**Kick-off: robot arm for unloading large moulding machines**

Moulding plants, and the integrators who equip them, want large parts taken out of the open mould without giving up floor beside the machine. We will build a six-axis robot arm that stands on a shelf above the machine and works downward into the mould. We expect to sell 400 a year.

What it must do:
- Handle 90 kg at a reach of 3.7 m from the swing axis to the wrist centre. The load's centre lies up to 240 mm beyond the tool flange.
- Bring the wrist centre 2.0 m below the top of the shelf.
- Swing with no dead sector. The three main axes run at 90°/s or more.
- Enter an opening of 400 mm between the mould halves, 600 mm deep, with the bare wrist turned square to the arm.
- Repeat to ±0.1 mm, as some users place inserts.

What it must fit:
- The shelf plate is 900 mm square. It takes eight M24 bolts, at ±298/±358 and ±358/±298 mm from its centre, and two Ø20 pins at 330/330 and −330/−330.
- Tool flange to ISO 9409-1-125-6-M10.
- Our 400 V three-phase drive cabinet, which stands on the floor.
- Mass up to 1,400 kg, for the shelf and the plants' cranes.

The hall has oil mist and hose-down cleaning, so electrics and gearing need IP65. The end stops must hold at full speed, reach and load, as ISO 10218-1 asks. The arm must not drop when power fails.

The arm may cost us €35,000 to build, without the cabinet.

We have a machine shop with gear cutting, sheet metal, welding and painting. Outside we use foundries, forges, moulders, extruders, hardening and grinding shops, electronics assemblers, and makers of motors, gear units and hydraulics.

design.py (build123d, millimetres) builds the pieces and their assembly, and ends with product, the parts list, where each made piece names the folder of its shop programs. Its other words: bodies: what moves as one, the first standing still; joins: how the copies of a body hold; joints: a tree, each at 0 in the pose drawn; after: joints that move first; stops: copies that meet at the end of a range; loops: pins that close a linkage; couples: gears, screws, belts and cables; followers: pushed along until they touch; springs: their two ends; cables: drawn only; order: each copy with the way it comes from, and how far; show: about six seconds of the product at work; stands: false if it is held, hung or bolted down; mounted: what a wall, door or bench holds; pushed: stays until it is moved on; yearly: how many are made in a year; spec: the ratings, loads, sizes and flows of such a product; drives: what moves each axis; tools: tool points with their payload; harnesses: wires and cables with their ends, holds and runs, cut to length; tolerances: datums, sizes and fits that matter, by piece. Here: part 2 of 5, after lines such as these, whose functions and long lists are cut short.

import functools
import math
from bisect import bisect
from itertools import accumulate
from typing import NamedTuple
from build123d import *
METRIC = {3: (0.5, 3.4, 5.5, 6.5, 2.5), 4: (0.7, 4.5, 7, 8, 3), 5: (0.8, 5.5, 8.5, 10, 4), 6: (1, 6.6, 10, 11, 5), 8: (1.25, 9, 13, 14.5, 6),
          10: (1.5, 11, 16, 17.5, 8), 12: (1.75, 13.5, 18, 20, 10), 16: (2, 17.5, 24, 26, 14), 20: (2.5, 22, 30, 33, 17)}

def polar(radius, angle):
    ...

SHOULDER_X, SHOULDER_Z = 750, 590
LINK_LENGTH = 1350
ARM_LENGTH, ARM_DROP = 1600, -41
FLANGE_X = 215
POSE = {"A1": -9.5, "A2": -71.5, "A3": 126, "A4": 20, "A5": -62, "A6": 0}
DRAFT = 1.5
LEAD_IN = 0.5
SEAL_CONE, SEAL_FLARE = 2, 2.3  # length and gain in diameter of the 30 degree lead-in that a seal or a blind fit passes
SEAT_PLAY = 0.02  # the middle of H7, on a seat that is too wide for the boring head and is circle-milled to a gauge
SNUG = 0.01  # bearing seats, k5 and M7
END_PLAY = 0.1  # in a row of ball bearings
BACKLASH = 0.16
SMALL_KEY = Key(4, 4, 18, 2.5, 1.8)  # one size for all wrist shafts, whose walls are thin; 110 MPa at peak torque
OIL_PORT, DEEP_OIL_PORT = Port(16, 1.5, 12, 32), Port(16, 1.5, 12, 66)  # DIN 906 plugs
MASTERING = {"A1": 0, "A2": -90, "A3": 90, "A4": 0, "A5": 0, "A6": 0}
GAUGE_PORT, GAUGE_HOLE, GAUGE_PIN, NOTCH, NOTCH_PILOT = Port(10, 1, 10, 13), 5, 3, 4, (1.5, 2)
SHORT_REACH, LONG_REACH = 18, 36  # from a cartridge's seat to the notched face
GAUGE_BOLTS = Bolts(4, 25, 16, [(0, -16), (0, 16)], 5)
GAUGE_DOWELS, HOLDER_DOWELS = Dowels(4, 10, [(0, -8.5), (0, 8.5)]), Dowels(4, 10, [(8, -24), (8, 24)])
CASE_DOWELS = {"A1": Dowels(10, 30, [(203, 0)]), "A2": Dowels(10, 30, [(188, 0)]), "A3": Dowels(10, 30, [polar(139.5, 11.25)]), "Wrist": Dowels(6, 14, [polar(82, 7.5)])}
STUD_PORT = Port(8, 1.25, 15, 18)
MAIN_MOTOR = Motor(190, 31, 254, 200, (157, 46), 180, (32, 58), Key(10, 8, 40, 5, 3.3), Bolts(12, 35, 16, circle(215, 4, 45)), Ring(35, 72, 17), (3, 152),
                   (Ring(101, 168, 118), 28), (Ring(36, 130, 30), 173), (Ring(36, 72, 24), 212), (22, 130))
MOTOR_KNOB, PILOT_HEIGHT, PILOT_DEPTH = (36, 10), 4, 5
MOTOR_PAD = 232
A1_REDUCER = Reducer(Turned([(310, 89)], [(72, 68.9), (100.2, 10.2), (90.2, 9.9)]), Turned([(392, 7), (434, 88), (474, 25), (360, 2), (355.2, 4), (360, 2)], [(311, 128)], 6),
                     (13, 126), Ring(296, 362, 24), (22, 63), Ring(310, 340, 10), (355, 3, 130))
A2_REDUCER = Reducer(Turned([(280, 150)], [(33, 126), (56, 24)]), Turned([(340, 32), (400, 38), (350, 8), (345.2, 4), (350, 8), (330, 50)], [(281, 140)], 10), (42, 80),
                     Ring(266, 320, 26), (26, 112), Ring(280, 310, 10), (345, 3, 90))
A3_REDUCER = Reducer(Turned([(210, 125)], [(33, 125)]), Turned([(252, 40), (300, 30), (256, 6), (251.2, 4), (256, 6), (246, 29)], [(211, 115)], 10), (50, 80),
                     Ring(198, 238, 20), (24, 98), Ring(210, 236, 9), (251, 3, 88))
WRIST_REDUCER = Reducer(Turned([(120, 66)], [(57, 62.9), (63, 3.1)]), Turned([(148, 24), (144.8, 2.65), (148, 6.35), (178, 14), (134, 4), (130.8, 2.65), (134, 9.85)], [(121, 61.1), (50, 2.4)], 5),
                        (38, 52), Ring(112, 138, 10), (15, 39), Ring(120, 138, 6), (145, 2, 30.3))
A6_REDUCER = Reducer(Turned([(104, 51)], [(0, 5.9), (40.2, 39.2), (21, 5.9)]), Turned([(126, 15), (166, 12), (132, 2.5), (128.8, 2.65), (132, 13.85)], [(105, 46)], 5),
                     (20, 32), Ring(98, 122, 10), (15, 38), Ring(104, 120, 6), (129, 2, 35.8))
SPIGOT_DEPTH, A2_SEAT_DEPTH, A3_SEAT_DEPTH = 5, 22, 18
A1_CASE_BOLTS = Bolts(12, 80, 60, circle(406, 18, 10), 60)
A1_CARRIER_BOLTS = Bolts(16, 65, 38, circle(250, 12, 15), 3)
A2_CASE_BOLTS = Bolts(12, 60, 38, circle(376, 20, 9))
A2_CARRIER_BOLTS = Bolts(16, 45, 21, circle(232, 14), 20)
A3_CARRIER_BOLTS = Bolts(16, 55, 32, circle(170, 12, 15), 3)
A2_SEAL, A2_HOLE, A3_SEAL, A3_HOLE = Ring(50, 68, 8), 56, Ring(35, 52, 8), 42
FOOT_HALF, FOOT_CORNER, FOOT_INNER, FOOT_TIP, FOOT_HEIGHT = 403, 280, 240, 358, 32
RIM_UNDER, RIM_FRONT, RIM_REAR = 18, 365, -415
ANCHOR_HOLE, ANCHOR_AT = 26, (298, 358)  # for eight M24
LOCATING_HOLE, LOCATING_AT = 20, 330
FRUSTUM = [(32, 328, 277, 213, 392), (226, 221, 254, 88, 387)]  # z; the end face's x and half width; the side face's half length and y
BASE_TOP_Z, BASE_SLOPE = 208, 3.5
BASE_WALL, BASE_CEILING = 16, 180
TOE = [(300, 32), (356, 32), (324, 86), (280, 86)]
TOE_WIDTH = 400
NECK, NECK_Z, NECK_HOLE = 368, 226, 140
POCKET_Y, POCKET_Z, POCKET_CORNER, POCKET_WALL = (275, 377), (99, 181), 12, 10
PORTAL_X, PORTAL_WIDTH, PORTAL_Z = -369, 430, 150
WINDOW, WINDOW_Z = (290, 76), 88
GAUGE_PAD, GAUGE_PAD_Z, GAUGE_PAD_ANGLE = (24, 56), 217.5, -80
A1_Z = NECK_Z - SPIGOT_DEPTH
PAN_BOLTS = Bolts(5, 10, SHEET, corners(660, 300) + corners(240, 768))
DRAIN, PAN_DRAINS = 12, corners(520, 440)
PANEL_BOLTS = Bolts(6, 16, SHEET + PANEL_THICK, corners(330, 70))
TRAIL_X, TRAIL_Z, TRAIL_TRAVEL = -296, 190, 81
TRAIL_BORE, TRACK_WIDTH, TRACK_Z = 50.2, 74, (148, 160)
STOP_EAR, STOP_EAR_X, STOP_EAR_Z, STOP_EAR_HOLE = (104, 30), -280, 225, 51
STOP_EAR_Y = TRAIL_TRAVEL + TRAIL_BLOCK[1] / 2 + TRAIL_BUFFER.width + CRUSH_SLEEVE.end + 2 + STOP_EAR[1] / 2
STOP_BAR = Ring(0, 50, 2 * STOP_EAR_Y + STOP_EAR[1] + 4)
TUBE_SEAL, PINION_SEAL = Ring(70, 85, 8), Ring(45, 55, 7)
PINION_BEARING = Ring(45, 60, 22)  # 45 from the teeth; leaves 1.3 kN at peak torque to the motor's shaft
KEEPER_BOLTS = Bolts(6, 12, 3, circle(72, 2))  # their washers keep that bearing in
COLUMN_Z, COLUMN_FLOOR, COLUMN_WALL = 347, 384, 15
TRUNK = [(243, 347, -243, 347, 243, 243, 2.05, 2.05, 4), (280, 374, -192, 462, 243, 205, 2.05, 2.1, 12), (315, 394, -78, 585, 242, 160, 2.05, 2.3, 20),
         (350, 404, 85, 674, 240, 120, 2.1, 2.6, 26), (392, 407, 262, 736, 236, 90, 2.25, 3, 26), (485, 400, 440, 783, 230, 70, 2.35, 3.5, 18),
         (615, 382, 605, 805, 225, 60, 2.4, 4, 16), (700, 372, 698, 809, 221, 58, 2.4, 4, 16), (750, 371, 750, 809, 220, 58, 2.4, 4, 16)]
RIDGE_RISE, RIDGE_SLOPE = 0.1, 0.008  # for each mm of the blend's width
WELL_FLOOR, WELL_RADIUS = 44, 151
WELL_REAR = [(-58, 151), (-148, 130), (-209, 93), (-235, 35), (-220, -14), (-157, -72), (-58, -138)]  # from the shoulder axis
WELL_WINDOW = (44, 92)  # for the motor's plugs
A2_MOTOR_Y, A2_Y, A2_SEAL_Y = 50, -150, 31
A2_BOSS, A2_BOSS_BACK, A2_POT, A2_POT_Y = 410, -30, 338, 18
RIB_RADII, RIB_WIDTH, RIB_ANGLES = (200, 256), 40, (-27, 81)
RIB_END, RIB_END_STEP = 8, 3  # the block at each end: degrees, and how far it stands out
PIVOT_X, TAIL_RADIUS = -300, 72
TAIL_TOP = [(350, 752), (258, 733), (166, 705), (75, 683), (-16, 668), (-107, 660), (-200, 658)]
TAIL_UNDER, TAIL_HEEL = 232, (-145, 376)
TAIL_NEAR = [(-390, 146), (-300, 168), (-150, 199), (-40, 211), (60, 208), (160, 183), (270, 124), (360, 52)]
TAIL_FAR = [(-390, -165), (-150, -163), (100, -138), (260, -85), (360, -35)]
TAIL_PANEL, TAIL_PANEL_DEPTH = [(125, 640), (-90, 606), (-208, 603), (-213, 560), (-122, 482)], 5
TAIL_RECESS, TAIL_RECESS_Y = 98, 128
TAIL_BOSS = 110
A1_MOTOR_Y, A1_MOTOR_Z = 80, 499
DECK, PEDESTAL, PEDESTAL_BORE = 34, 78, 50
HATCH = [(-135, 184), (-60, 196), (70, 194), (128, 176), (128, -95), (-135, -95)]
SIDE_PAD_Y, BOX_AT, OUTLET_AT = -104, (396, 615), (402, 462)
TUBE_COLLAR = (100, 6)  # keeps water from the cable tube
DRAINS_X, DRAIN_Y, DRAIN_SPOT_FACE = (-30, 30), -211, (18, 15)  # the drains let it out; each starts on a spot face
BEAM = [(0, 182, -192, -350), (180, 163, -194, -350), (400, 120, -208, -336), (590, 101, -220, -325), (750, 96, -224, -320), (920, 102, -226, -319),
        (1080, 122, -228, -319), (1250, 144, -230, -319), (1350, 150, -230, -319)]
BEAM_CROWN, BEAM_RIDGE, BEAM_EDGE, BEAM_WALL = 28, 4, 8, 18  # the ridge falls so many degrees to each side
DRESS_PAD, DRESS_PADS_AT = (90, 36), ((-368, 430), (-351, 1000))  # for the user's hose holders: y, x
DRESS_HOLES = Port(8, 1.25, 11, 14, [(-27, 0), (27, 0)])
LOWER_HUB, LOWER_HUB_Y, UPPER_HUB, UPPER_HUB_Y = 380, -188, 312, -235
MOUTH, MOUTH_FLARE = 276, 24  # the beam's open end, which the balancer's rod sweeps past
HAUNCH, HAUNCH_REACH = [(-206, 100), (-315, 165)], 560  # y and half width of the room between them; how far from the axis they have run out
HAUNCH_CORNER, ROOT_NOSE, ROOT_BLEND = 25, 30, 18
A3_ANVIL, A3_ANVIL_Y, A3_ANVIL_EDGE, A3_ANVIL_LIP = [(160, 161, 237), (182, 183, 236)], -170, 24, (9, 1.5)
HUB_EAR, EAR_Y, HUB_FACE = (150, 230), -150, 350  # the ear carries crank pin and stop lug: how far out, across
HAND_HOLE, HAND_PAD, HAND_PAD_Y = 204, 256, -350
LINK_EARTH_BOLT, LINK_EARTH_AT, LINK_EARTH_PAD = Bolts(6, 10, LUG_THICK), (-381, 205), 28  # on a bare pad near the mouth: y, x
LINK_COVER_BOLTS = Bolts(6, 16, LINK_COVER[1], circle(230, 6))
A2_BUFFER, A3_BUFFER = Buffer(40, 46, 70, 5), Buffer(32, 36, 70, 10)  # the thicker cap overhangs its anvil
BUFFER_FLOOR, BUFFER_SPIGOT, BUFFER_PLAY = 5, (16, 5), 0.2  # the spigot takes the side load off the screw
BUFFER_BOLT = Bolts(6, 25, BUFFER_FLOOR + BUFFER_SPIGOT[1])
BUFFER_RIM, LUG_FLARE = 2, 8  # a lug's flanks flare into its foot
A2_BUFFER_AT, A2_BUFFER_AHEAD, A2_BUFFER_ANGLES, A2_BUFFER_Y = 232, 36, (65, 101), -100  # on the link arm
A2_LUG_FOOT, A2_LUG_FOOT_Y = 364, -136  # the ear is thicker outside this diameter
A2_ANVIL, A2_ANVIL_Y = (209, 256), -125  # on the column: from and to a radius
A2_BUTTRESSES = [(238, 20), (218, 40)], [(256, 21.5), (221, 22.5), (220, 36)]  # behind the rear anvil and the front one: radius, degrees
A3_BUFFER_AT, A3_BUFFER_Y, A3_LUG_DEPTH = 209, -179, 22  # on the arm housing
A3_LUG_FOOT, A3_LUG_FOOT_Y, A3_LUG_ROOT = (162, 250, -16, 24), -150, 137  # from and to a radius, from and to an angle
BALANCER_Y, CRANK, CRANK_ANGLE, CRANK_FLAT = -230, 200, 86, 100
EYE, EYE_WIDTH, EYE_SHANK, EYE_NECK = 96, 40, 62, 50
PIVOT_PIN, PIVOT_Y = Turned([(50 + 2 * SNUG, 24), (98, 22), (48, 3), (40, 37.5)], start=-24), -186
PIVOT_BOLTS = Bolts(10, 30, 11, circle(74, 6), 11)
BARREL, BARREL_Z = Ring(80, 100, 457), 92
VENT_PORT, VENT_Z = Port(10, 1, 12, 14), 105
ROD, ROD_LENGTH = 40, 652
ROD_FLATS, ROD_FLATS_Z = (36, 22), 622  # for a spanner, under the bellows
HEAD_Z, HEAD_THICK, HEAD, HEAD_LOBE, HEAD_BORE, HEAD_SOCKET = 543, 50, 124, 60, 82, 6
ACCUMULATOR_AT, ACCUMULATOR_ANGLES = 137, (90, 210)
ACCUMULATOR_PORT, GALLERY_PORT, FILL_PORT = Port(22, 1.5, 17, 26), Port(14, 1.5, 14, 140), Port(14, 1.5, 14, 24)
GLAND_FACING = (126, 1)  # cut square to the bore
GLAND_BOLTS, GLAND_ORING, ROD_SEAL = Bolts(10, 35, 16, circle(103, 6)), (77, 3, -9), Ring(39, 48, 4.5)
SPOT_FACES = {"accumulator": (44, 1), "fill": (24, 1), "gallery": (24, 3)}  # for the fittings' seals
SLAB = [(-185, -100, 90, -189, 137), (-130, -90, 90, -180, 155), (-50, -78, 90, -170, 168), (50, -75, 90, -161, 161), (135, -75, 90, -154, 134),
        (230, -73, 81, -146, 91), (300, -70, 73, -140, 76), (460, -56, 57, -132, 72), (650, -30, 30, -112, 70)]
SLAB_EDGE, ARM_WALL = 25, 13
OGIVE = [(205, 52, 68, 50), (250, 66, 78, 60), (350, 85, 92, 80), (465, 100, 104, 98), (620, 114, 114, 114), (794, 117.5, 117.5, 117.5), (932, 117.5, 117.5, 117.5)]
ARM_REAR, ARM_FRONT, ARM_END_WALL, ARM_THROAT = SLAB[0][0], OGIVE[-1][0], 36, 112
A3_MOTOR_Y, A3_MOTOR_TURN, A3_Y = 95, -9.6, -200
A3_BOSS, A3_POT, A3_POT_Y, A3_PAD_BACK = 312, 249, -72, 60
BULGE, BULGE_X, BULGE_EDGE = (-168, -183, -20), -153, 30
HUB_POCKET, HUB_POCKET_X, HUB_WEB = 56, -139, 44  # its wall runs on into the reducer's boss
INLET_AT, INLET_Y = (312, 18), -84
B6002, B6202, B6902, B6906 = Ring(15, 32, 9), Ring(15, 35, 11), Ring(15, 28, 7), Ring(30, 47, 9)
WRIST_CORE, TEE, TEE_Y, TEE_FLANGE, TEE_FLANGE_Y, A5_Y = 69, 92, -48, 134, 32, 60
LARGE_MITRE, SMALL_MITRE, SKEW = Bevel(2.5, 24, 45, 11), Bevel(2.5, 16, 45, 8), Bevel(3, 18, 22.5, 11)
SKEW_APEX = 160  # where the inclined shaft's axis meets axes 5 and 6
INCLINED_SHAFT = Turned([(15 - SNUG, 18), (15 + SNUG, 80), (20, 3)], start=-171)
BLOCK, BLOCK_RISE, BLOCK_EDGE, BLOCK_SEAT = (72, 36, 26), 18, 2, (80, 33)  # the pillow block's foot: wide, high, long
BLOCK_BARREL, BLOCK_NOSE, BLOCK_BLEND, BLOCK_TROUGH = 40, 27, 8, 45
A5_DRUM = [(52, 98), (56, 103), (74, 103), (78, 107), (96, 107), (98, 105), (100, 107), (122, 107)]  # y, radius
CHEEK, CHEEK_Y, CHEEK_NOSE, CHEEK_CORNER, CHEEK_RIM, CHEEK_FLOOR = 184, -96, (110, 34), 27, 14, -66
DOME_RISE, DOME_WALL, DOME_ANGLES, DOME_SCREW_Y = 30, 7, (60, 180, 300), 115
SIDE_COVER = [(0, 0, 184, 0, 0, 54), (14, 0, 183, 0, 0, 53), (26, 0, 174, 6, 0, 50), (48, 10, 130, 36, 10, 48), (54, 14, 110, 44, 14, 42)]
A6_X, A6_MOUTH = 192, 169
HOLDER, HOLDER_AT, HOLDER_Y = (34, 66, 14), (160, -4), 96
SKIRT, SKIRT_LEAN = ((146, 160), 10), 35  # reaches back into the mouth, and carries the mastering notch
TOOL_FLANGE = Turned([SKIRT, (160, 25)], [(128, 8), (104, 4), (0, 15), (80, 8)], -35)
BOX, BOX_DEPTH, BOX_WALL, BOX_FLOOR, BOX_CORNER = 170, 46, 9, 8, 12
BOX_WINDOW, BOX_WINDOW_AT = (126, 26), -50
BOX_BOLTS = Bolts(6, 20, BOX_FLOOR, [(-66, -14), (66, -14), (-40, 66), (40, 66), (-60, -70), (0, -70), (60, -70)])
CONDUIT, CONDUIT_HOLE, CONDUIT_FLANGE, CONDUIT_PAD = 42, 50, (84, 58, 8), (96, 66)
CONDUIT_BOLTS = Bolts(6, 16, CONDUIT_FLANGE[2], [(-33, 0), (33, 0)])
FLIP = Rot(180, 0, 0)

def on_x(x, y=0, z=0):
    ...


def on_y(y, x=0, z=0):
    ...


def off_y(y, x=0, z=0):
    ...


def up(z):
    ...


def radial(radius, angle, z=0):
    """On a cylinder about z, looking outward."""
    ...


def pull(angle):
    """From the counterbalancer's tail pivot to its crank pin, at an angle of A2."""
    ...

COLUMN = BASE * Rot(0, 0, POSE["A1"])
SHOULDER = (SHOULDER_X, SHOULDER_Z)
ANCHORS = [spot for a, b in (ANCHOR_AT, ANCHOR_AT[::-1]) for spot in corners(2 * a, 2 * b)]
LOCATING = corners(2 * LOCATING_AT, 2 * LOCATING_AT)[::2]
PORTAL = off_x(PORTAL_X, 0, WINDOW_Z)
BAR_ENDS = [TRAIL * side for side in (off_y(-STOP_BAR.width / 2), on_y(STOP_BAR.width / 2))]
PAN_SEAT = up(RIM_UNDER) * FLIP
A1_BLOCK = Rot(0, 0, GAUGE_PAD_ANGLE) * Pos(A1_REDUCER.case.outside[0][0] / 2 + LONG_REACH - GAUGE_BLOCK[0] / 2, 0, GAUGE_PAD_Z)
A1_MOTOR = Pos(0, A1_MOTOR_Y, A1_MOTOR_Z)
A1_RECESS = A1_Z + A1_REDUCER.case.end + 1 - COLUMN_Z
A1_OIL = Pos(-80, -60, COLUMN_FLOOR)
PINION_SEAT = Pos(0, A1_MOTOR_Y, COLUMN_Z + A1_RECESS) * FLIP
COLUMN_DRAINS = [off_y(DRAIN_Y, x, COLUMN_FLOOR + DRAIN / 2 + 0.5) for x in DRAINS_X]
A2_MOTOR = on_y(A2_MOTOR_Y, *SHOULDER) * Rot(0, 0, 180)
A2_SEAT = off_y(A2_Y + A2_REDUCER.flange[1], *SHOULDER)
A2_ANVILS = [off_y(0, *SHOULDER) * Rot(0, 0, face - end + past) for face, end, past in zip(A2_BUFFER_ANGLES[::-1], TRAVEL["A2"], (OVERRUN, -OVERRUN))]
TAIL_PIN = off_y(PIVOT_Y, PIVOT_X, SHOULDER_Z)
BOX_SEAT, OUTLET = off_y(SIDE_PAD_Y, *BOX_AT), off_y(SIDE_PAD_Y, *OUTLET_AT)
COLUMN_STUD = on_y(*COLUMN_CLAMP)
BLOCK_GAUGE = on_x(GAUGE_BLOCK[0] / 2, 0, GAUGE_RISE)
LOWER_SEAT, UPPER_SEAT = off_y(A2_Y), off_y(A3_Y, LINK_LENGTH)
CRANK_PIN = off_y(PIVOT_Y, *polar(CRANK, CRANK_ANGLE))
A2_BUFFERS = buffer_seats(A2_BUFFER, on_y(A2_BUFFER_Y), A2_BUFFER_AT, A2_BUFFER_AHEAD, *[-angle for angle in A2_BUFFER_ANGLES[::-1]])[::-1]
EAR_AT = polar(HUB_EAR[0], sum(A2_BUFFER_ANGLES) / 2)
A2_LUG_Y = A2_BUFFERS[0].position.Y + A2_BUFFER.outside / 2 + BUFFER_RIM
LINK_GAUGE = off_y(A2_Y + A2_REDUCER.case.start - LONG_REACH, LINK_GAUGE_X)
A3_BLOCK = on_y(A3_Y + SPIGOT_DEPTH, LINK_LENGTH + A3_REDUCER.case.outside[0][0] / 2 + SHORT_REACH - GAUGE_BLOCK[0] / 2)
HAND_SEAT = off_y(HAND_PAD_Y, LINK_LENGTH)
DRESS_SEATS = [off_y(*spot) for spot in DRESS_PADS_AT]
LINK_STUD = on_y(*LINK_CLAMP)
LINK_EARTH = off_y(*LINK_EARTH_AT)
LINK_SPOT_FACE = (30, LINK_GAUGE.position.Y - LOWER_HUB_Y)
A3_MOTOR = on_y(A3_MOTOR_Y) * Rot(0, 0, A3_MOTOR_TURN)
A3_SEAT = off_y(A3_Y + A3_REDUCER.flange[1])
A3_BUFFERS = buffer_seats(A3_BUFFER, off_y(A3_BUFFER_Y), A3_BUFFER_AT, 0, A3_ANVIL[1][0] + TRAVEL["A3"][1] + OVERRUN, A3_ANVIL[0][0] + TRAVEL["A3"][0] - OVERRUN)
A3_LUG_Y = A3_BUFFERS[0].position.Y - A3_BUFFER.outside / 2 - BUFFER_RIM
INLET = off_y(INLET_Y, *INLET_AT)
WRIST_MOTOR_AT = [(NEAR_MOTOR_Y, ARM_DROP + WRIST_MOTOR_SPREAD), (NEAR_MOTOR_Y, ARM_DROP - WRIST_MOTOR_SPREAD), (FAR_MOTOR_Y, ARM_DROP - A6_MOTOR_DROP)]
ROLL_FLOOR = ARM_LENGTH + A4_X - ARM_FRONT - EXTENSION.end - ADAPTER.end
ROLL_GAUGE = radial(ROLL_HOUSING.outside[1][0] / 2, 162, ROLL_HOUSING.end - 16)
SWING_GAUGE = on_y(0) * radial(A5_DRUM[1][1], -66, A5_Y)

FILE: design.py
COVER_OIL = [Pos(-4, y, SIDE_COVER[-1][0]) for y in (-24, 24)]
A5_SEAT = on_y(A5_Y + WRIST_REDUCER.flange[0])
A6_SEAT = on_x(A6_X - A6_REDUCER.flange[1])
CHEEK_FACE = off_y(CHEEK_Y)
INCLINE = Location(Plane((SKEW_APEX, 0, 0), x_dir=(0, 0, 1), z_dir=(1, 1, 0)))
BLOCK_AT = INCLINE * up(INCLINED_SHAFT.start + INCLINED_SHAFT.outside[0][1] + BLOCK_NOSE)
BLOCK_SEATS = [(up(BLOCK[2] + BLOCK_NOSE), B6002.width), (up(-BLOCK_NOSE) * FLIP, B6002.width + END_PLAY)]
BLOCK_FOOT = on_y(-BLOCK_RISE, 0, BLOCK[2] / 2)
HOLDER_SEAT = on_y(HOLDER_Y, *HOLDER_AT)
SKIRT_SPOT = on_y(sum(SKIRT[0]) / 4, FLANGE_X + TOOL_FLANGE.start + SKIRT[1] / 2) * Rot(0, -SKIRT_LEAN, 0)
HOLDER_GAUGE = HOLDER_SEAT.inverse() * SKIRT_SPOT * up(LONG_REACH)
DOME_SCREWS = [on_y(0) * radial(A5_DRUM[-1][1], a, DOME_SCREW_Y) for a in DOME_ANGLES]
# The mastering notches: in the reducer cases of A1 to A4, the wrist body and the tool flange
NOTCHES = {"A1": up(-A1_Z) * Rot(0, 0, -MASTERING["A1"]) * A1_BLOCK * BLOCK_GAUGE * up(-LONG_REACH),
           "A2": on_y(A2_Y).inverse() * Rot(0, MASTERING["A2"], 0) * LINK_GAUGE * up(-LONG_REACH),
           "A3": on_y(A3_Y).inverse() * Rot(0, -MASTERING["A3"], 0) * Pos(-LINK_LENGTH, 0) * A3_BLOCK * BLOCK_GAUGE * up(-SHORT_REACH),
           "A4": up(-ROLL_FLOOR) * Rot(0, 0, -MASTERING["A4"]) * ROLL_GAUGE * up(-SHORT_REACH),
           "A5": Rot(0, MASTERING["A5"], 0) * SWING_GAUGE * up(-LONG_REACH),
           "A6": on_x(FLANGE_X).inverse() * Rot(-MASTERING["A6"], 0, 0) * SKIRT_SPOT}
# The counterbalancer
PULL = pull(POSE["A2"])
CYLINDER = COLUMN * Location(Plane((PIVOT_X, BALANCER_Y, SHOULDER_Z), x_dir=(0, 1, 0), z_dir=PULL))
ROD_Z = PULL.length - EYE_SHANK - ROD_LENGTH
GLAND_SEAT = up(HEAD_THICK - GLAND_FACING[1])
BELLOWS_Z = HEAD_Z + GLAND_SEAT.position.Z + GLAND_BOLTS.grip
VENT = radial(BARREL.outside / 2, 180, VENT_Z - BARREL_Z)
FILL = Pos(*polar(ACCUMULATOR_AT - HEAD_LOBE / 2, ACCUMULATOR_ANGLES[1]), HEAD_THICK - SPOT_FACES["fill"][1])
LOBES = [polar(ACCUMULATOR_AT, a) for a in ACCUMULATOR_ANGLES]
RELIEF = Pos(*LOBES[1], FILL.position.Z)
ROD_FLAT_SEATS = [radial(ROD_FLATS[0] / 2, a, ROD_FLATS_Z) for a in (0, 180)]
GALLERIES = [radial(ACCUMULATOR_AT + HEAD_LOBE / 2 - SPOT_FACES["gallery"][1], a, HEAD_THICK / 2) for a in ACCUMULATOR_ANGLES]
ACCUMULATOR_SEATS = [Pos(x, y, SPOT_FACES["accumulator"][1]) * FLIP for x, y in LOBES]
HEAD_PORTS = [(place, port, *SPOT_FACES[name]) for name, port, places in
              (("gallery", GALLERY_PORT, GALLERIES), ("fill", FILL_PORT, [FILL, RELIEF]), ("accumulator", ACCUMULATOR_PORT, ACCUMULATOR_SEATS)) for place in places]


# ---- Features, added to the part that is being built
BOTTOM = (Align.CENTER, Align.CENTER, Align.MIN)
TOP = (Align.CENTER, Align.CENTER, Align.MAX)
SLOPE = math.tan(math.radians(DRAFT))


def boss(place, diameter, depth, mode=Mode.ADD):
    """A drafted round pad, from its face downward."""
    with Locations(place):
        Cone(diameter / 2 + depth * SLOPE, diameter / 2, depth, align=TOP, mode=mode)


def bore(place, diameter, depth, spots=((0, 0),), mode=Mode.SUBTRACT):
    """Flat-bottomed holes, from a face downward."""
    with Locations(*[place * Pos(x, y) for x, y in spots]):
        Cylinder(diameter / 2, depth, align=TOP, mode=mode)


def spun(points):
    """The solid that an outline of (radius, z) gives about z."""
    with BuildPart() as solid:
        with BuildSketch(Plane.XZ):
            Polygon(*[p for p, q in zip(points, points[1:] + points[:1]) if math.dist(p, q) > 1e-6], align=None)
        revolve(axis=Axis.Z)
    return solid.part


def sink(place, points, spots=((0, 0),)):
    cutter = spun(points)
    with Locations(*[place * Pos(x, y) for x, y in spots]):
        add(cutter, mode=Mode.SUBTRACT)


def seat(place, diameter, depth):
    """A bore for a spigot, bearing or seal, with its lead-in."""
    r = diameter / 2
    sink(place, [(0, 0), (0, -depth), (r, -depth), (r, -LEAD_IN), (r + LEAD_IN, 0)])


def seal_seat(place, diameter, depth):
    """A bore that an O-ring slides into, with its longer lead-in."""
    r = diameter / 2
    sink(place, [(0, 0), (0, -depth), (r, -depth), (r, -SEAL_CONE), (r + SEAL_FLARE / 2, 0)])


def notch(place):
    """The 90 degree reference notch for a mastering pin; a pilot hole clears the pin's point."""
    r, depth = NOTCH_PILOT[0] / 2, NOTCH_PILOT[1]
    sink(place, [(0, 1), (0, -depth - 0.6 * r), (r, -depth), (r, r - NOTCH / 2), (NOTCH / 2 + 1, 1)])


def shank_hole(pin):
    """Diameter and depth of the bore that a pin's shank is pressed into."""
    return round(pin.outside[0][0]), 1 - pin.start


def core_size(holes):
    return {8: 6.8, 12: 10.2}.get(holes.size, holes.size - holes.pitch)


def tap(place, holes, through=0):
    """Tapped holes below a face: blind, or through so much."""
    r, core = holes.size / 2, core_size(holes) / 2
    if through:
        bore(place, holes.size, through, holes.spots)
    else:
        sink(place, [(0, 0), (0, -holes.drilled - 0.6 * core), (core, -holes.drilled), (core, -holes.tapped), (r, -holes.tapped), (r, 0)], holes.spots)


def pinned(place, dowels, above=False):
    """Reamed holes for dowels, below a joint face or above it."""
    for mouth in dowels.mouths(place, above=above):
        bore(mouth, dowels.size, dowels.depth)


def gauge_port(place, depth):
    """A mastering cartridge's thread, and the way for its pin."""
    tap(place, GAUGE_PORT)
    bore(place, GAUGE_HOLE, depth)


def clear(place, bolts):
    """Clearance holes above a joint face, with their counterbores."""
    hole, head, top = METRIC[bolts.size][1] / 2, METRIC[bolts.size][3] / 2, bolts.grip + bolts.sink
    sink(place, [(0, 0), (hole, 0), (hole, bolts.grip), *([(head, bolts.grip), (head, top)] if bolts.sink else []), (0, top)], bolts.spots)


def contour(steps, start, inside=False):
    """The corners (radius, z) of a row of steps, with a lead-in on each edge that isn't a seal groove's or a short cone's."""
    points, z, s = [], start, -1 if inside else 1
    sizes = [d if isinstance(d, tuple) else (d, d) for d, _ in steps]
    groove = [0 < k < len(steps) - 1 and sizes[k - 1] == sizes[k + 1] and s * sizes[k][0] < s * sizes[k - 1][0] for k in range(len(steps))]
    for k, ((a, b), (_, length)) in enumerate(zip(sizes, steps)):
        plain = length > 1.5 and (a == b or length > 4)
        first = a and plain and (k == 0 or s * (a - sizes[k - 1][1]) > 1.5 and not groove[k - 1])
        last = b and plain and (k == len(steps) - 1 or s * (b - sizes[k + 1][0]) > 1.5 and not groove[k + 1])
        points += [(a / 2 - s * LEAD_IN, z), (a / 2, z + LEAD_IN)] if first else [(a / 2, z)]
        z += length
        points += [(b / 2, z - LEAD_IN), (b / 2 - s * LEAD_IN, z)] if last else [(b / 2, z)]
    return points


def contours(sizes):
    """Outer and inner contour of a turned piece."""
    return contour(sizes.outside, sizes.start), contour(sizes.inside, sizes.start, True) or [(0, sizes.start), (0, sizes.end)]


def turned(sizes):
    outer, inner = contours(sizes)
    return spun(outer + inner[::-1])


def keyway(diameter, key, z0, z1):
    with Locations((0, 0, z0)):
        Box(diameter / 2 + key.room, key.width, z1 - z0, align=(Align.MIN, Align.CENTER, Align.MIN), mode=Mode.SUBTRACT)


def key_place(diameter, z, key=SMALL_KEY):
    return radial(diameter / 2 - key.sunk, 0, z)


def keyseat(diameter, z, key=SMALL_KEY):
    add(key_place(diameter, z) * make_key(key), mode=Mode.SUBTRACT)


def flank(module, teeth, top):
    """Radius and half angle of a 20 degree involute gap, from the root to so many modules above the pitch circle."""
    pitch, pressure = module * teeth / 2, math.radians(20)
    base, root = pitch * math.cos(pressure), pitch - 1.25 * module
    low = max(base, root)
    radii = [root] * (root < base) + [low + (pitch + top * module - low) * (k / 6) ** 1.5 for k in range(7)]
    rolls = [math.acos(min(base / r, 1)) for r in radii]
    return [(r, (math.pi * module / 2 + BACKLASH / 2) / 2 / pitch - math.tan(pressure) + pressure + math.tan(t) - t) for r, t in zip(radii, rolls)]


def gap_face(side):
    """A tooth gap about +x, from one flank's points, root first."""
    with BuildSketch() as gap:
        with BuildLine():
            for s in (1, -1):
                points = [(x, s * y) for x, y in side]
                Spline(points[-7:])
                if len(points) > 7:
                    Line(points[:2])
            Line(side[0], (side[0][0], -side[0][1]))
            Line(side[-1], (side[-1][0], -side[-1][1]))
        make_face()
    return gap.face()


def spur_teeth(gear, z=0):
    """Cuts the gaps; a tooth stands on +x."""
    gap = gap_face([polar(r, math.degrees(a)) for r, a in flank(gear.module, gear.teeth, 1.15)])
    extrude([up(z) * Rot(0, 0, (k + 0.5) * 360 / gear.teeth) * gap for k in range(gear.teeth)], gear.width, dir=(0, 0, 1), mode=Mode.SUBTRACT)


def bevel_flank(gear):
    """One flank of a gap, where it cuts the plane 1 below the apex."""
    lean = math.cos(math.radians(gear.angle))
    points = [(*gear.point(r / gear.module - gear.teeth / lean / 2), a / lean) for r, a in flank(gear.module, gear.teeth / lean, 1.2)]
    return [polar(-r / z, math.degrees(a)) for r, z, a in points]


def bevel_teeth(gear):
    depths = -gear.point(1, toe=True)[1] - 0.5, -gear.point(-1.25)[1] + 0.3
    gap = Solid.make_loft([up(-d) * gap_face([(x * d, y * d) for x, y in bevel_flank(gear)]).outer_wire() for d in depths], ruled=True)
    with PolarLocations(0, gear.teeth, 180 / gear.teeth):
        add(gap, mode=Mode.SUBTRACT)


def bevel_contours(gear, shank):
    """Outer and inner contour of a bevel gear's blank. A large mitre is dished, to clear the small one."""
    outer, inner = contours(shank)
    back, toe = gear.point(-1.6), gear.point(1, toe=True)
    outer = outer[:-2] + [(outer[-2][0], shank.end), (back[0], shank.end), back, gear.point(1), toe]
    if gear is LARGE_MITRE:
        return outer, inner + [(toe[0] - 0.4 - toe[1] + inner[-1][1], inner[-1][1]), (toe[0] - 0.4, toe[1])]
    return outer, inner[:-2] + [(r, z + toe[1] - inner[-1][1]) for r, z in inner[-2:]] if shank.inside else [inner[0], (0, toe[1])]


def hull(*discs):
    """The outline stretched round discs (x, y, diameter), given counterclockwise."""
    touch = []
    for (x, y, d), (u, v, e) in zip(discs, discs[1:] + discs[:1]):
        angle = math.degrees(math.atan2(v - y, u - x) - math.acos((d - e) / 2 / math.hypot(u - x, v - y)))
        touch.append((Vector(x, y) + polar(d / 2, angle), Vector(u, v) + polar(e / 2, angle)))
    with BuildSketch() as outline:
        with BuildLine():
            for (a, b), (c, _) in zip(touch, touch[1:] + touch[:1]):
                Line(a, b)
                TangentArc(b, c, tangent=b - a)
        make_face()
    return outline.face()


def rounded(width, height, radius, x=0, y=0):
    with BuildSketch() as outline:
        with Locations((x, y)):
            RectangleRounded(width, height, radius)
    return outline.face()

def pad(place, outline, depth, mode=Mode.ADD):
    """A drafted pad, from its face downward; outline(grow) gives its plan."""
    loft([place * outline(0), place * up(-depth) * outline(depth * SLOPE)], ruled=True, mode=mode)


def square_pad(place, width, height, depth):
    pad(place, lambda grow: rounded(width + 2 * grow, height + 2 * grow, 6 + grow), depth)


def prism(place, face, depth, mode=Mode.ADD):
    """A face, extruded downward from a place."""
    extrude(place * face, depth, dir=-Plane(place).z_dir, mode=mode)


# ---- Sculpted bodies
def even(rows, count):
    """Rows at even steps, on curves that pass through the given ones and never overshoot them."""
    steps = [math.dist(a, b) for a, b in zip(rows, rows[1:])]
    rates = [[(v - u) / h for u, v in zip(a, b)] for a, b, h in zip(rows, rows[1:], steps)]
    slopes = [rates[0], *([2 * p * q / (p + q) if p * q > 0 else 0 for p, q in zip(a, b)] for a, b in zip(rates, rates[1:])), rates[-1]]
    run, out = [0, *accumulate(steps)], []
    for i in range(count - 1):
        s = i * run[-1] / (count - 1)
        k = bisect(run, s) - 1
        t, h = (s - run[k]) / steps[k], steps[k]
        out.append([(1 + 2 * t) * (1 - t) ** 2 * a + t * (1 - t) ** 2 * h * p + t * t * (3 - 2 * t) * b + t * t * (t - 1) * h * q
                    for a, b, p, q in zip(rows[k], rows[k + 1], slopes[k], slopes[k + 1])])
    return out + [rows[-1]]


def ridged(points, ways, blend):
    """Half a section as two flanks, which meet in a ridge with a blend of this width."""
    along, out = (points[-1] - points[0]).normalized(), (ways[0] - ways[1]).normalized()
    ends = [points[8] + (out * RIDGE_RISE + along * side / 2) * blend for side in (-1, 1)]
    slopes = [(along - out * side * RIDGE_SLOPE * blend).normalized() * (ways[0].length - blend / 2) for side in (-1, 1)]
    flanks = ((points[:8] + ends[:1], [ways[0], slopes[0]]), (ends[1:] + points[9:], [slopes[1], ways[1]]))
    first, second = (Edge.make_spline(*flank, parameters=list(range(9)), scale=False) for flank in flanks)
    return [first, Edge.make_spline(ends, [slope.normalized() * blend for slope in slopes], parameters=[0, 1], scale=False), second]


def oval(low, high, rises, fullness=(2, 2), blend=0):
    """A section whose parting runs from low to high. Each half rises by a vector, with draft; fullness 2 is an ellipse. A blend gives the first half a ridge."""
    middle, half, edges = (Vector(low) + high) / 2, (Vector(high) - low) / 2, []
    for rise, power in zip(map(Vector, rises), fullness):
        wide, tall = half.length, rise.length
        lean, turns = SLOPE * tall / wide, [k * math.pi / 400 for k in range(401)]
        heights = [math.sin(t) ** (2 / power) if 0 < k < 400 else 0 for k, t in enumerate(turns)]
        fine = [((1 - lean * v) * math.copysign(abs(round(math.cos(t), 12)) ** (2 / power), math.cos(t)), v) for t, v in zip(turns, heights)]
        run = [0, *accumulate(math.hypot((b[0] - a[0]) * wide, (b[1] - a[1]) * tall) for a, b in zip(fine, fine[1:]))]
        spots = [(bisect(run, s := run[-1] * k / 16) - 1, s) for k in range(1, 16)]
        flat = [fine[0], *([a + (b - a) * (s - run[i]) / (run[i + 1] - run[i]) for a, b in zip(fine[i], fine[i + 1])] for i, s in spots), fine[-1]]
        ways = [(rise * way - half * lean).normalized() * (run[-1] / 16) for way in (1, -1)]
        points = [middle + half * u + rise * v for u, v in flat]
        edges += ridged(points, ways, blend) if blend and not edges else [Edge.make_spline(points, ways, parameters=list(range(17)), scale=False)]
    return Wire(edges)


def round_ended(sections, x, z):
    """A loft that ends in half a turn of its last section about the joint axis at x, z."""
    with BuildPart() as solid:
        loft([Face(wire) for wire in sections])
        revolve(Face(sections[-1]).split(Plane.XY.offset(z)), Axis((x, 0, z), (0, 1, 0)), 180)
    return solid.part


# ---- Base frame
def frustum(wall=0):
    with BuildPart() as solid:
        for z, end_x, end_y, side_x, side_y in FRUSTUM:
            quarter = [(end_x - 1.15 * wall, end_y - 0.4 * wall), (side_x - 0.55 * wall, side_y - wall)]
            half = quarter + [(-x, y) for x, y in quarter[::-1]]
            with BuildSketch(Plane.XY.offset(z)):
                Polygon(*half, *[(-x, -y) for x, y in half], align=None)
        loft(ruled=True)
    return solid.part


def fork_pockets(grow=0):
    (y0, y1), (z0, z1) = POCKET_Y, POCKET_Z
    with BuildPart() as pockets:
        with BuildSketch(Plane.YZ):
            with Locations(*[(s * (y0 + y1) / 2, (z0 + z1) / 2) for s in (-1, 1)]):
                RectangleRounded(y1 - y0 + 2 * grow, z1 - z0 + 2 * grow, POCKET_CORNER + grow)
        extrude(amount=FRUSTUM[0][1], both=True)
    return pockets.part


def foot_plans():
    with BuildSketch() as foot:
        with BuildLine():
            ThreePointArc((FOOT_HALF, FOOT_CORNER), (FOOT_TIP, FOOT_TIP), (FOOT_CORNER, FOOT_HALF))
            Polyline((FOOT_CORNER, FOOT_HALF), (FOOT_INNER, FOOT_HALF), (FOOT_INNER, ANCHOR_AT[0]), (ANCHOR_AT[0], FOOT_INNER), (FOOT_HALF, FOOT_INNER), (FOOT_HALF, FOOT_CORNER))
        make_face()
    return [Rot(0, 0, 90 * k) * foot.face() for k in range(4)]


@functools.cache
def base_skin():
    with BuildPart() as skin:
        add(frustum())
        split(bisect_by=Plane(up(BASE_TOP_Z) * Rot(0, BASE_SLOPE, 0)), keep=Keep.BOTTOM)
        fillet(skin.edges().filter_by(lambda e: e.center().Z > FOOT_HEIGHT + 1), 5)
        for plan in foot_plans():
            extrude(plan, FOOT_HEIGHT, dir=(0, 0, 1), taper=DRAFT)
        with BuildSketch(Plane.XY.offset(RIM_UNDER)):
            half = [(RIM_FRONT, FOOT_CORNER - 10), (FOOT_INNER + 10, FOOT_HALF - 4), (-FOOT_INNER - 10, FOOT_HALF - 4), (RIM_REAR, FOOT_INNER - 5)]
            Polygon(*half, *[(x, -y) for x, y in half[::-1]], align=None)
        extrude(amount=FOOT_HEIGHT - RIM_UNDER, taper=DRAFT)
        loft([up(z) * Face.make_rect(2 * (x - TOE[3][0]), TOE_WIDTH - z / 10).moved(Pos(TOE[3][0], 0)) for x, z in TOE[1:3]], ruled=True)
        boss(up(NECK_Z), NECK, NECK_Z - BASE_CEILING)
        # Portal for the connector panel, the trailing stop's ears on it, and the gauge block's pad
        depth = -PORTAL_X - NECK / 2 - 10
        square_pad(Pos(PORTAL_X + depth / 2, 0, PORTAL_Z), depth, PORTAL_WIDTH, PORTAL_Z - FOOT_HEIGHT)
        for y in (-STOP_EAR_Y, STOP_EAR_Y):
            square_pad(Pos(STOP_EAR_X, y, STOP_EAR_Z), *STOP_EAR, STOP_EAR_Z - FOOT_HEIGHT)
        square_pad(A1_BLOCK, *GAUGE_PAD, GAUGE_PAD_Z - BASE_CEILING)
        prism(PORTAL * up(10), rounded(2 * PORTAL_WIDTH, 2 * (PORTAL_Z - FOOT_HEIGHT), 1, 0, WINDOW_Z - PORTAL_Z), 10, Mode.SUBTRACT)
    return skin.part


@functools.cache
def base_room():
    """The hollow under the frame, with the cable ways"""
    with BuildPart() as room:
        add(frustum(BASE_WALL))
        extrude(room.faces().sort_by(Axis.Z)[0], 2 * FOOT_HEIGHT)
        split(bisect_by=Plane.XY.offset(BASE_CEILING), keep=Keep.BOTTOM)
        add(fork_pockets(POCKET_WALL), mode=Mode.SUBTRACT)
        bore(up(NECK_Z + 20), NECK_HOLE, NECK_Z - BASE_CEILING + 30, mode=Mode.ADD)
        prism(PORTAL * up(10), rounded(*WINDOW, 15), -PORTAL_X - NECK / 2)
    return room.part


def trail_track():
    """The flat that keeps the trailing stop upright."""
    return rounded(TRACK_WIDTH, 2 * STOP_EAR_Y - 2 * STOP_EAR[1], 11, TRAIL_X - 1)


def make_base_frame():
    with BuildPart() as base:
        add(base_skin())
        add(base_room(), mode=Mode.SUBTRACT)
        add(fork_pockets(), mode=Mode.SUBTRACT)
        seat(up(NECK_Z), A1_REDUCER.carrier.outside[0][0] + SEAT_PLAY, SPIGOT_DEPTH)
        clear(up(A1_Z) * FLIP, A1_CARRIER_BOLTS)
        bore(up(FOOT_HEIGHT), ANCHOR_HOLE, FOOT_HEIGHT, ANCHORS)
        bore(up(FOOT_HEIGHT), LOCATING_HOLE, FOOT_HEIGHT, LOCATING)
        prism(up(TRACK_Z[1]), trail_track(), TRACK_Z[1] - TRACK_Z[0], Mode.SUBTRACT)
        bore(BAR_ENDS[0], STOP_EAR_HOLE, STOP_BAR.width)
        tap(A1_BLOCK, GAUGE_BOLTS)
        pinned(A1_BLOCK, GAUGE_DOWELS)
        tap(PORTAL, PANEL_BOLTS)
        tap(PAN_SEAT, PAN_BOLTS)
    return base.part


# ---- Rotating column
def trunk(wall=0):
    sections = []
    for x0, z0, x1, z1, near, far, *fullness, blend in even(TRUNK, 16):
        low, high = Vector(x0, 0, z0), Vector(x1, 0, z1)
        inward = (high - low).normalized() * wall
        shear = 1 + 0.8 * abs((high - low).normalized().X)
        sections.append(oval(low + inward * shear, high - inward, [(0, near - wall, 0), (0, wall - far, 0)], fullness, 0 if wall else blend))
    return round_ended(sections, *SHOULDER)


def tail_side(inset):
    radius = TAIL_RADIUS - inset
    top = [(x, z - inset) for x, z in TAIL_TOP] + [(PIVOT_X, SHOULDER_Z + radius)]
    under = Vector(PIVOT_X, SHOULDER_Z) + polar(radius, TAIL_UNDER)
    heel = Vector(TAIL_HEEL) - polar(inset, TAIL_UNDER)
    with BuildSketch() as side:
        with BuildLine():
            Spline(top)
            ThreePointArc(top[-1], (PIVOT_X - radius, SHOULDER_Z), under)
            Polyline(under, heel, (0, heel.Y), (top[0][0], SHOULDER_Z), top[0])
        make_face()
    return side.face()


def tail_plan(inset):
    near, far = [(x, y - inset) for x, y in TAIL_NEAR], [(x, y + inset) for x, y in TAIL_FAR]
    with BuildPart() as plan:
        with BuildSketch(Plane.XY.offset(COLUMN_Z)):
            with BuildLine():
                Spline(near)
                Spline(far)
                Line(near[0], far[0])
                Line(near[-1], far[-1])
            make_face()
        extrude(amount=SHOULDER_Z)
    return plan.part


def tail(wall=0):
    reach = TRUNK[0][4]
    with BuildPart() as solid:
        loft([off_y(y) * tail_side(wall + abs(y) * SLOPE - 3) for y in (-reach, 0, reach)], ruled=True)
        add(tail_plan(wall), mode=Mode.INTERSECT)
    return solid.part


def well(wall=0):
    """The egg-shaped well in which the A2 motor sits."""
    with BuildSketch() as egg:
        with BuildLine():
            ThreePointArc((0, -WELL_RADIUS), (WELL_RADIUS, 0), (0, WELL_RADIUS))
            Spline((0, WELL_RADIUS), *WELL_REAR, (0, -WELL_RADIUS), tangents=[(-1, 0), (1, 0)])
        make_face()
    depth = TRUNK[0][4]
    with BuildPart() as solid:
        loft([off_y(WELL_FLOOR - wall + y, *SHOULDER) * egg.face().transform_geometry(Matrix([[k, 0, 0, 0], [0, k, 0, 0], [0, 0, 1, 0]]))
              for y in (0, depth) for k in [1 + (wall + y * SLOPE) / WELL_RADIUS]], ruled=True)
    return solid.part


def motor_pad(place, depth):
    """The round seat of a main motor, with an ear under each screw."""
    boss(place, MOTOR_PAD, depth)
    for x, y in MAIN_MOTOR.bolts.spots:
        boss(place * Pos(x, y), 3 * MAIN_MOTOR.bolts.size, depth)


def nose_rib():
    (inner, outer), (first, last) = RIB_RADII, RIB_ANGLES
    lengths = []
    for start, end, step in ((first + 1, last - 1, 0), (first, first + RIB_END, RIB_END_STEP), (last - RIB_END, last, RIB_END_STEP)):
        with BuildPart() as rib:
            with BuildSketch(Plane.XZ.rotated((0, 0, start))):
                add(hull((inner, 0, RIB_WIDTH + 4 + 2 * step), (outer - RIB_WIDTH / 2, 0, RIB_WIDTH + 2 * step)))
            revolve(axis=Axis.Z, revolution_arc=end - start)
            for angle, way in ((start, -1), (end, 1)):
                for lean in (-2 * DRAFT, 2 * DRAFT):
                    split(bisect_by=Plane(Rot(0, 0, angle - way * 0.1) * Rot(90 * way + lean, 0, 0)))
        lengths.append(off_y(0, *SHOULDER) * rib.part)
    return lengths


def lug_plan(seats, half, root, grow, flare):
    """A lug's flanks reach half their width to each side of a seat, and by the root further toward the axis."""
    ends = [(place * Pos(x, 0, grow + flare - half * SLOPE)).position for place in seats for x in (-half - root - grow - flare, 2 * half)]
    a, b, d, c = ((p.X, p.Z) for p in ends)
    rim = (seats[0] * Pos(half, 0)).position
    with BuildSketch() as plan:
        Polygon(a, b, c, d, align=None)
        Circle(math.hypot(rim.X, rim.Z) + grow, mode=Mode.INTERSECT)
        fillet(plan.vertices(), BLOCK_EDGE + grow)
    return plan.face()


def buffer_lug(seats, buffer, top, foot, root=0):
    """The lug whose two flanks carry these buffers, from its top to its foot along y."""
    half, knee = buffer.outside / 2 + BUFFER_RIM, foot + math.copysign(LUG_FLARE, top - foot)
    loft([off_y(y) * lug_plan(seats, half, root, abs(top - y) * SLOPE, flare) for y, flare in ((top, 0), (knee, 0), (foot, LUG_FLARE))], ruled=True)


def buffer_holes(seats):
    r, depth = BUFFER_SPIGOT[0] / 2, BUFFER_SPIGOT[1]
    for place in seats:
        sink(place, [(0, 0), (0, -depth - 0.6 * r), (r, -depth), (r, -LEAD_IN), (r + LEAD_IN, 0)])
        tap(place * up(-depth), BUFFER_BOLT)


def anvil_plan(side, buttress, root, face, grow):
    """An anvil's face and the buttress behind it, clear of a circle about the axis."""
    corners = [(0, face), (A2_ANVIL[1], face), *[polar(*corner) for corner in buttress]]
    with BuildSketch() as plan:
        Polygon(*[(x, side * y) for x, y in corners[::side]], align=None)
        Circle(root, mode=Mode.SUBTRACT)
        fillet(plan.vertices(), 4)
        if grow:
            offset(amount=grow)
    return plan.face()


def conduit_pad(grow):
    return rounded(CONDUIT_PAD[0] + 2 * grow, CONDUIT_PAD[1] + 2 * grow, 28 + grow)


@functools.cache
def column_skin():
    with BuildPart() as panel:
        with BuildSketch(Plane(off_y(TRUNK[0][4]))) as outline:
            Polygon(*TAIL_PANEL, align=None)
            fillet(outline.vertices(), 9)
        extrude(amount=TAIL_RADIUS)
        add(tail_plan(TAIL_PANEL_DEPTH), mode=Mode.SUBTRACT)
    with BuildPart() as skin:
        add(tail())
        add(panel.part, mode=Mode.SUBTRACT)
        boss(off_y(TAIL_RECESS_Y, PIVOT_X, SHOULDER_Z), TAIL_RECESS, TAIL_RADIUS, Mode.SUBTRACT)
        boss(TAIL_PIN, TAIL_BOSS, TAIL_RADIUS)
        add(trunk())
        add(well(), mode=Mode.SUBTRACT)
        motor_pad(A2_MOTOR, 2 * (A2_MOTOR_Y - WELL_FLOOR))
        for length in nose_rib():
            add(length)
        # Seats of the reducer, the resolver box and the conduit, and the anvils of the A2 stop
        boss(A2_SEAT, A2_BOSS, -A2_SEAT.position.Y - 5)
        face = A2_BUFFER_AHEAD + (A2_BUFFER_Y - A2_ANVIL_Y) * SLOPE
        for place, side, buttress in zip(A2_ANVILS, (1, -1), A2_BUTTRESSES):
            for root, front, y in ((A2_ANVIL[0], face, A2_ANVIL_Y), (A2_POT / 2 + COLUMN_WALL, 0, A2_SEAT.position.Y + 3)):
                pad(place * up(-y), functools.partial(anvil_plan, side, buttress, root, front), -y)
        pad(BOX_SEAT, lambda g: rounded(BOX + 2 * g, BOX + 2 * g, BOX_CORNER + g), -SIDE_PAD_Y - 5)
        pad(OUTLET, conduit_pad, -SIDE_PAD_Y - 5)
    return skin.part


def hatch():
    with BuildSketch() as outline:
        Polygon(*HATCH[::-1], align=None)
        fillet(outline.vertices(), 30)
    return outline.face()


@functools.cache
def column_room():
    """The core of the column"""
    with BuildPart() as room:
        add(tail(COLUMN_WALL))
        bore(TAIL_PIN, 2 * TAIL_RADIUS, COLUMN_WALL - PIVOT_PIN.start)
        bore(off_y(TAIL_RECESS_Y - COLUMN_WALL, PIVOT_X, SHOULDER_Z), 2 * TAIL_RADIUS, TAIL_RECESS)
        add(trunk(COLUMN_WALL))
        split(bisect_by=Plane.XY.offset(COLUMN_FLOOR))
        split(bisect_by=Plane.YZ.offset(SHOULDER_X - 20), keep=Keep.BOTTOM)
        add(well(COLUMN_WALL), mode=Mode.SUBTRACT)
        bore(A2_MOTOR, A2_POT + 2 * COLUMN_WALL, -A2_Y)
        bore(on_y(A2_BOSS_BACK, *SHOULDER), 2 * A2_ANVIL[1], -A2_Y)
        prism(up(TRUNK[-1][3]), hatch(), TRUNK[-1][3] - A1_MOTOR_Z - 10)
        # Deck and pedestal of the A1 motor
        prism(A1_MOTOR, rounded(MAIN_MOTOR.side, MAIN_MOTOR.side, 8), DECK, Mode.SUBTRACT)
        prism(A1_MOTOR * Pos(0, A1_MOTOR_Y, -8), rounded(MAIN_MOTOR.side - 20, MAIN_MOTOR.side, 8), DECK - 12, Mode.SUBTRACT)
        bore(A1_MOTOR, PEDESTAL, A1_MOTOR_Z - COLUMN_Z)
        bore(COLUMN_STUD, 30, 60)
        bore(up(COLUMN_FLOOR + TUBE_COLLAR[1]), *TUBE_COLLAR)
        prism(BOX_SEAT * up(20), rounded(*BOX_WINDOW, 12, 0, BOX_WINDOW_AT), -SIDE_PAD_Y)
        prism(A2_MOTOR * radial(WELL_RADIUS + 130, 0, MAIN_MOTOR.sockets[1] - 15), rounded(*WELL_WINDOW[::-1], 15), 100)
    return room.part


def make_rotating_column():
    under = up(COLUMN_Z) * FLIP
    with BuildPart() as column:
        add(column_skin())
        add(column_room(), mode=Mode.SUBTRACT)
        bore(A2_SEAT, A2_POT, A2_POT_Y - A2_SEAT.position.Y)
        # Axis 1
        seal_seat(under, A1_REDUCER.case.outside[-1][0] + SEAT_PLAY, A1_RECESS)
        tap(under, A1_CASE_BOLTS)
        pinned(under, CASE_DOWELS["A1"])
        seat(up(A1_RECESS) * under, TUBE_SEAL.outside, TUBE_SEAL.width)
        bore(under, TUBE_SEAL.bore + 4, COLUMN_FLOOR + TUBE_COLLAR[1] - COLUMN_Z)
        seat(PINION_SEAT, PINION_BEARING.outside - SNUG, PINION_BEARING.width)
        seat(PINION_SEAT * up(-PINION_BEARING.width), PINION_SEAL.outside, PINION_SEAL.width)
        tap(PINION_SEAT, KEEPER_BOLTS)
        bore(A1_MOTOR, PEDESTAL_BORE, A1_MOTOR_Z - COLUMN_Z)
        tap(A1_OIL, OIL_PORT)
        for place in COLUMN_DRAINS:
            bore(place * up(DRAIN_SPOT_FACE[1]), *DRAIN_SPOT_FACE)
            bore(place, DRAIN, 2 * COLUMN_WALL)
        for motor in (A1_MOTOR, A2_MOTOR):
            seat(motor, MAIN_MOTOR.seat, PILOT_DEPTH)
            tap(motor, MAIN_MOTOR.bolts)
        # Axis 2
        seat(A2_MOTOR * up(-PILOT_DEPTH), A2_SEAL.outside, A2_MOTOR_Y - PILOT_DEPTH - A2_SEAL_Y)
        bore(A2_MOTOR, A2_HOLE, A2_MOTOR_Y)
        seal_seat(A2_SEAT, A2_REDUCER.case.outside[2][0] + SEAT_PLAY, A2_SEAT_DEPTH)
        tap(A2_SEAT, A2_CASE_BOLTS)
        pinned(A2_SEAT, CASE_DOWELS["A2"])
        seat(TAIL_PIN, *shank_hole(PIVOT_PIN))
        tap(TAIL_PIN, PIVOT_BOLTS)
        # Cable set
        tap(BOX_SEAT, BOX_BOLTS)
        bore(OUTLET, CONDUIT_HOLE, -SIDE_PAD_Y)
        tap(OUTLET, CONDUIT_BOLTS)
        tap(COLUMN_STUD, STUD_PORT, through=40)
    return column.part


# ---- Link arm
def beam(wall=0):
    sections = []
    for x, half, inner, outer in even(BEAM, 14):
        edge = half - wall
        drop = BEAM_CROWN * (1 - (edge / half) ** 2) - 1.1 * wall
        with BuildSketch(Plane.YZ.offset(x)) as section:
            with BuildLine():
                for side in (1, -1):
                    TangentArc((inner + BEAM_CROWN - wall, 0), (inner + drop, side * edge), tangent=polar(1, side * (90 + BEAM_RIDGE)))
                    TangentArc((outer - BEAM_CROWN + wall, 0), (outer - drop, side * edge), tangent=polar(1, side * (90 - BEAM_RIDGE)))
                    Line((inner + drop, side * edge), (outer - drop, side * edge))
            make_face()
            fillet(section.vertices().filter_by(lambda v: abs(v.Y) > 1), BEAM_EDGE)
        sections.append(section.sketch.face().outer_wire())
    return round_ended(sections, LINK_LENGTH, 0)


def lower_hub():
    return hull((0, 0, LOWER_HUB), (*EAR_AT, HUB_EAR[1]))


def ear_foot():
    with BuildSketch() as plan:
        with Locations(EAR_AT):
            Circle(HUB_EAR[1] / 2)
        Circle(A2_LUG_FOOT / 2, mode=Mode.SUBTRACT)
        fillet(plan.vertices(), 8)
    return plan.face()


def dress_pad():
    with BuildSketch() as outline:
        SlotOverall(*DRESS_PAD)
    return outline.face()


def a3_anvil():
    """A rounded hump between two faces that point at the elbow's axis, with a lip at its wider end."""
    (first, *wide), (last, *narrow) = A3_ANVIL
    length, step = A3_ANVIL_LIP
    height, lip = A3_ANVIL_Y - UPPER_HUB_Y, math.degrees(length / wide[1])
    with BuildPart() as anvil:
        for ends in (((first, *wide, 0), (first + lip, *wide, 0)), ((first + lip / 2, *wide, step), (last, *narrow, step))):
            for angle, inner, outer, inset in ends:
                with BuildSketch(Plane(off_y(A3_ANVIL_Y, LINK_LENGTH) * Rot(0, 0, angle) * Rot(90, 0, 0))):
                    add(rounded(outer - inner - 2 * inset, height - 2 * inset, A3_ANVIL_EDGE - inset, (inner + outer) / 2, height / 2))
            loft(ruled=True)
    return anvil.part


@functools.cache
def link_skin():
    with BuildPart() as skin:
        add(beam())
        prism(off_y(LOWER_HUB_Y - BEAM_WALL), lower_hub(), EAR_Y - LOWER_HUB_Y + BEAM_WALL)
        bore(off_y(EAR_Y), HUB_FACE, A2_Y + SPIGOT_DEPTH - EAR_Y, mode=Mode.ADD)
        prism(off_y(EAR_Y), ear_foot(), A2_LUG_FOOT_Y - EAR_Y)
        buffer_lug(A2_BUFFERS, A2_BUFFER, A2_LUG_Y, A2_LUG_FOOT_Y)
        bore(off_y(UPPER_HUB_Y - 10, LINK_LENGTH), UPPER_HUB, A3_Y + SPIGOT_DEPTH - UPPER_HUB_Y + 10, mode=Mode.ADD)
        add(a3_anvil())
        bore(HAND_SEAT, HAND_PAD, BEAM_CROWN + 5, mode=Mode.ADD)
        for place in DRESS_SEATS:
            prism(place, dress_pad(), BEAM_WALL)
        bore(LINK_EARTH, LINK_EARTH_PAD, BEAM_WALL, mode=Mode.ADD)
    return skin.part


def mouth():
    """The room that opens the beam's lower end."""
    reach = CRANK + CRANK_FLAT + ROOT_BLEND
    with BuildPart() as room:
        with BuildSketch(off_y(LOWER_HUB_Y)) as plan:
            x, z = polar(reach, 90 - MOUTH_FLARE)
            Polygon((5, 0), (x, z), (-reach, z), (-reach, -z), (x, -z), align=None)
            Circle(MOUTH / 2)
            fillet(plan.vertices().filter_by(lambda v: 1 < abs(v.Y) < MOUTH / 2), ROOT_NOSE)
        extrude(amount=200)
        fillet(room.faces().sort_by(Axis.Y)[-1].edges(), ROOT_BLEND)
    return room.part


def haunches():
    """Section of the floor and the two haunches in the beam's root."""
    half = [*HAUNCH, (HAUNCH[-1][0], LOWER_HUB / 2), (A2_Y, LOWER_HUB / 2)]
    with BuildSketch() as section:
        Polygon(*half[::-1], *[(y, -z) for y, z in half], align=None)
        fillet(section.vertices().filter_by(lambda v: abs(v.Y) < HAUNCH[0][1] + 1), HAUNCH_CORNER)
    return section.face()


@functools.cache
def link_room():
    """The core of the link arm"""
    with BuildPart() as room:
        add(beam(BEAM_WALL))
        prism(on_x(HAUNCH_REACH), haunches(), HAUNCH_REACH + LOWER_HUB, Mode.SUBTRACT)
        bore(off_y(UPPER_HUB_Y, LINK_LENGTH), UPPER_HUB, 50)
        bore(HAND_SEAT, HAND_PAD - 6, BEAM_CROWN + 2)
        bore(LINK_STUD, 30, 20)
        bore(HAND_SEAT * up(20), HAND_HOLE, 80, mode=Mode.ADD)
        add(mouth())
    return room.part

def make_link_arm():
    with BuildPart() as link:
        add(link_skin())
        add(link_room(), mode=Mode.SUBTRACT)
        for place, reducer, bolts in ((LOWER_SEAT, A2_REDUCER, A2_CARRIER_BOLTS), (UPPER_SEAT, A3_REDUCER, A3_CARRIER_BOLTS)):
            seat(place * FLIP * up(SPIGOT_DEPTH), reducer.carrier.outside[0][0] + SEAT_PLAY, SPIGOT_DEPTH)
            clear(place, bolts)
        bore(LINK_GAUGE * up(LINK_SPOT_FACE[1]), *LINK_SPOT_FACE)
        prism(CRANK_PIN * up(PIVOT_Y - LOWER_HUB_Y), hull((0, 0, CRANK_FLAT), (0, CRANK_FLAT, CRANK_FLAT)), PIVOT_Y - LOWER_HUB_Y, Mode.SUBTRACT)
        seat(CRANK_PIN, *shank_hole(PIVOT_PIN))
        tap(CRANK_PIN, PIVOT_BOLTS)
        buffer_holes(A2_BUFFERS)
        gauge_port(LINK_GAUGE, LONG_REACH)
        tap(A3_BLOCK, GAUGE_BOLTS)
        pinned(A3_BLOCK, GAUGE_DOWELS)
        tap(LINK_EARTH, LINK_EARTH_BOLT)
        tap(HAND_SEAT, LINK_COVER_BOLTS)
        for place in DRESS_SEATS:
            tap(place, DRESS_HOLES)
        tap(LINK_STUD, STUD_PORT, through=30)
    return link.part


# ---- Arm housing
def slab_section(y0, y1, z0, z1, edge):
    with BuildSketch() as section:
        Polygon((0, z0), (y1, z0 + y1 * SLOPE), (y1, z1 - y1 * SLOPE), (0, z1), (y0, z1 + y0 * SLOPE), (y0, z0 - y0 * SLOPE), align=None)
        fillet(section.vertices().filter_by(lambda v: abs(v.X) > 1), edge)
    return section.face()


def arm_body(wall=0):
    with BuildPart() as solid:
        loft([on_x(x) * slab_section(y0 + wall, y1 - wall, z0 + wall, z1 - 1.1 * wall, SLAB_EDGE - wall) for x, y0, y1, z0, z1 in even(SLAB, 18)])
        loft([Face(oval((x, 0, ARM_DROP - half + wall), (x, 0, ARM_DROP + half - wall), [(0, near - wall, 0), (0, wall - far, 0)], (2.06, 2.06)))
              for x, half, near, far in even(OGIVE, 12)])
    return solid.part


def bulge():
    return slab_section(BULGE[0], 2 * BULGE_EDGE, BULGE[1], BULGE[2], BULGE_EDGE)


def lug_foot(root, grow):
    _, outer, first, last = A3_LUG_FOOT
    with BuildSketch() as plan:
        Polygon((0, 0), polar(2 * outer, first), polar(2 * outer, last), align=None)
        Circle(outer, mode=Mode.INTERSECT)
        Circle(root, mode=Mode.SUBTRACT)
        fillet(plan.vertices(), 8)
        if grow:
            offset(amount=grow)
    return plan.face()


def a3_lug():
    """A solid head for the buffers, on a wide foot that roots in the reducer's boss"""
    with BuildPart() as lug:
        buffer_lug(A3_BUFFERS, A3_BUFFER, A3_LUG_Y, A3_LUG_FOOT_Y, A3_LUG_DEPTH)
        for y, root in ((A3_LUG_FOOT_Y, A3_LUG_FOOT[0]), (A3_SEAT.position.Y + 3, A3_LUG_ROOT)):
            pad(off_y(y), functools.partial(lug_foot, root), -y)
    return lug.part


@functools.cache
def arm_skin():
    with BuildPart() as skin:
        add(arm_body())
        motor_pad(A3_MOTOR, 12)
        # Seats of the reducer and the conduit, the lug for the buffers, and the third wrist motor's gear pocket
        boss(A3_SEAT, A3_BOSS, -A3_SEAT.position.Y - 5)
        add(a3_lug())
        pad(INLET, conduit_pad, -INLET_Y - 30)
        prism(on_x(BULGE_X), bulge(), BULGE_X - ARM_REAR)
        y, z = WRIST_MOTOR_AT[2]
        prism(on_x(HUB_POCKET_X), hull((y, z, HUB_POCKET), (0, z, HUB_POCKET + 6), (0, ARM_DROP, HUB_POCKET), (y, ARM_DROP, HUB_WEB)), HUB_POCKET_X - BULGE_X + 1)
    return skin.part
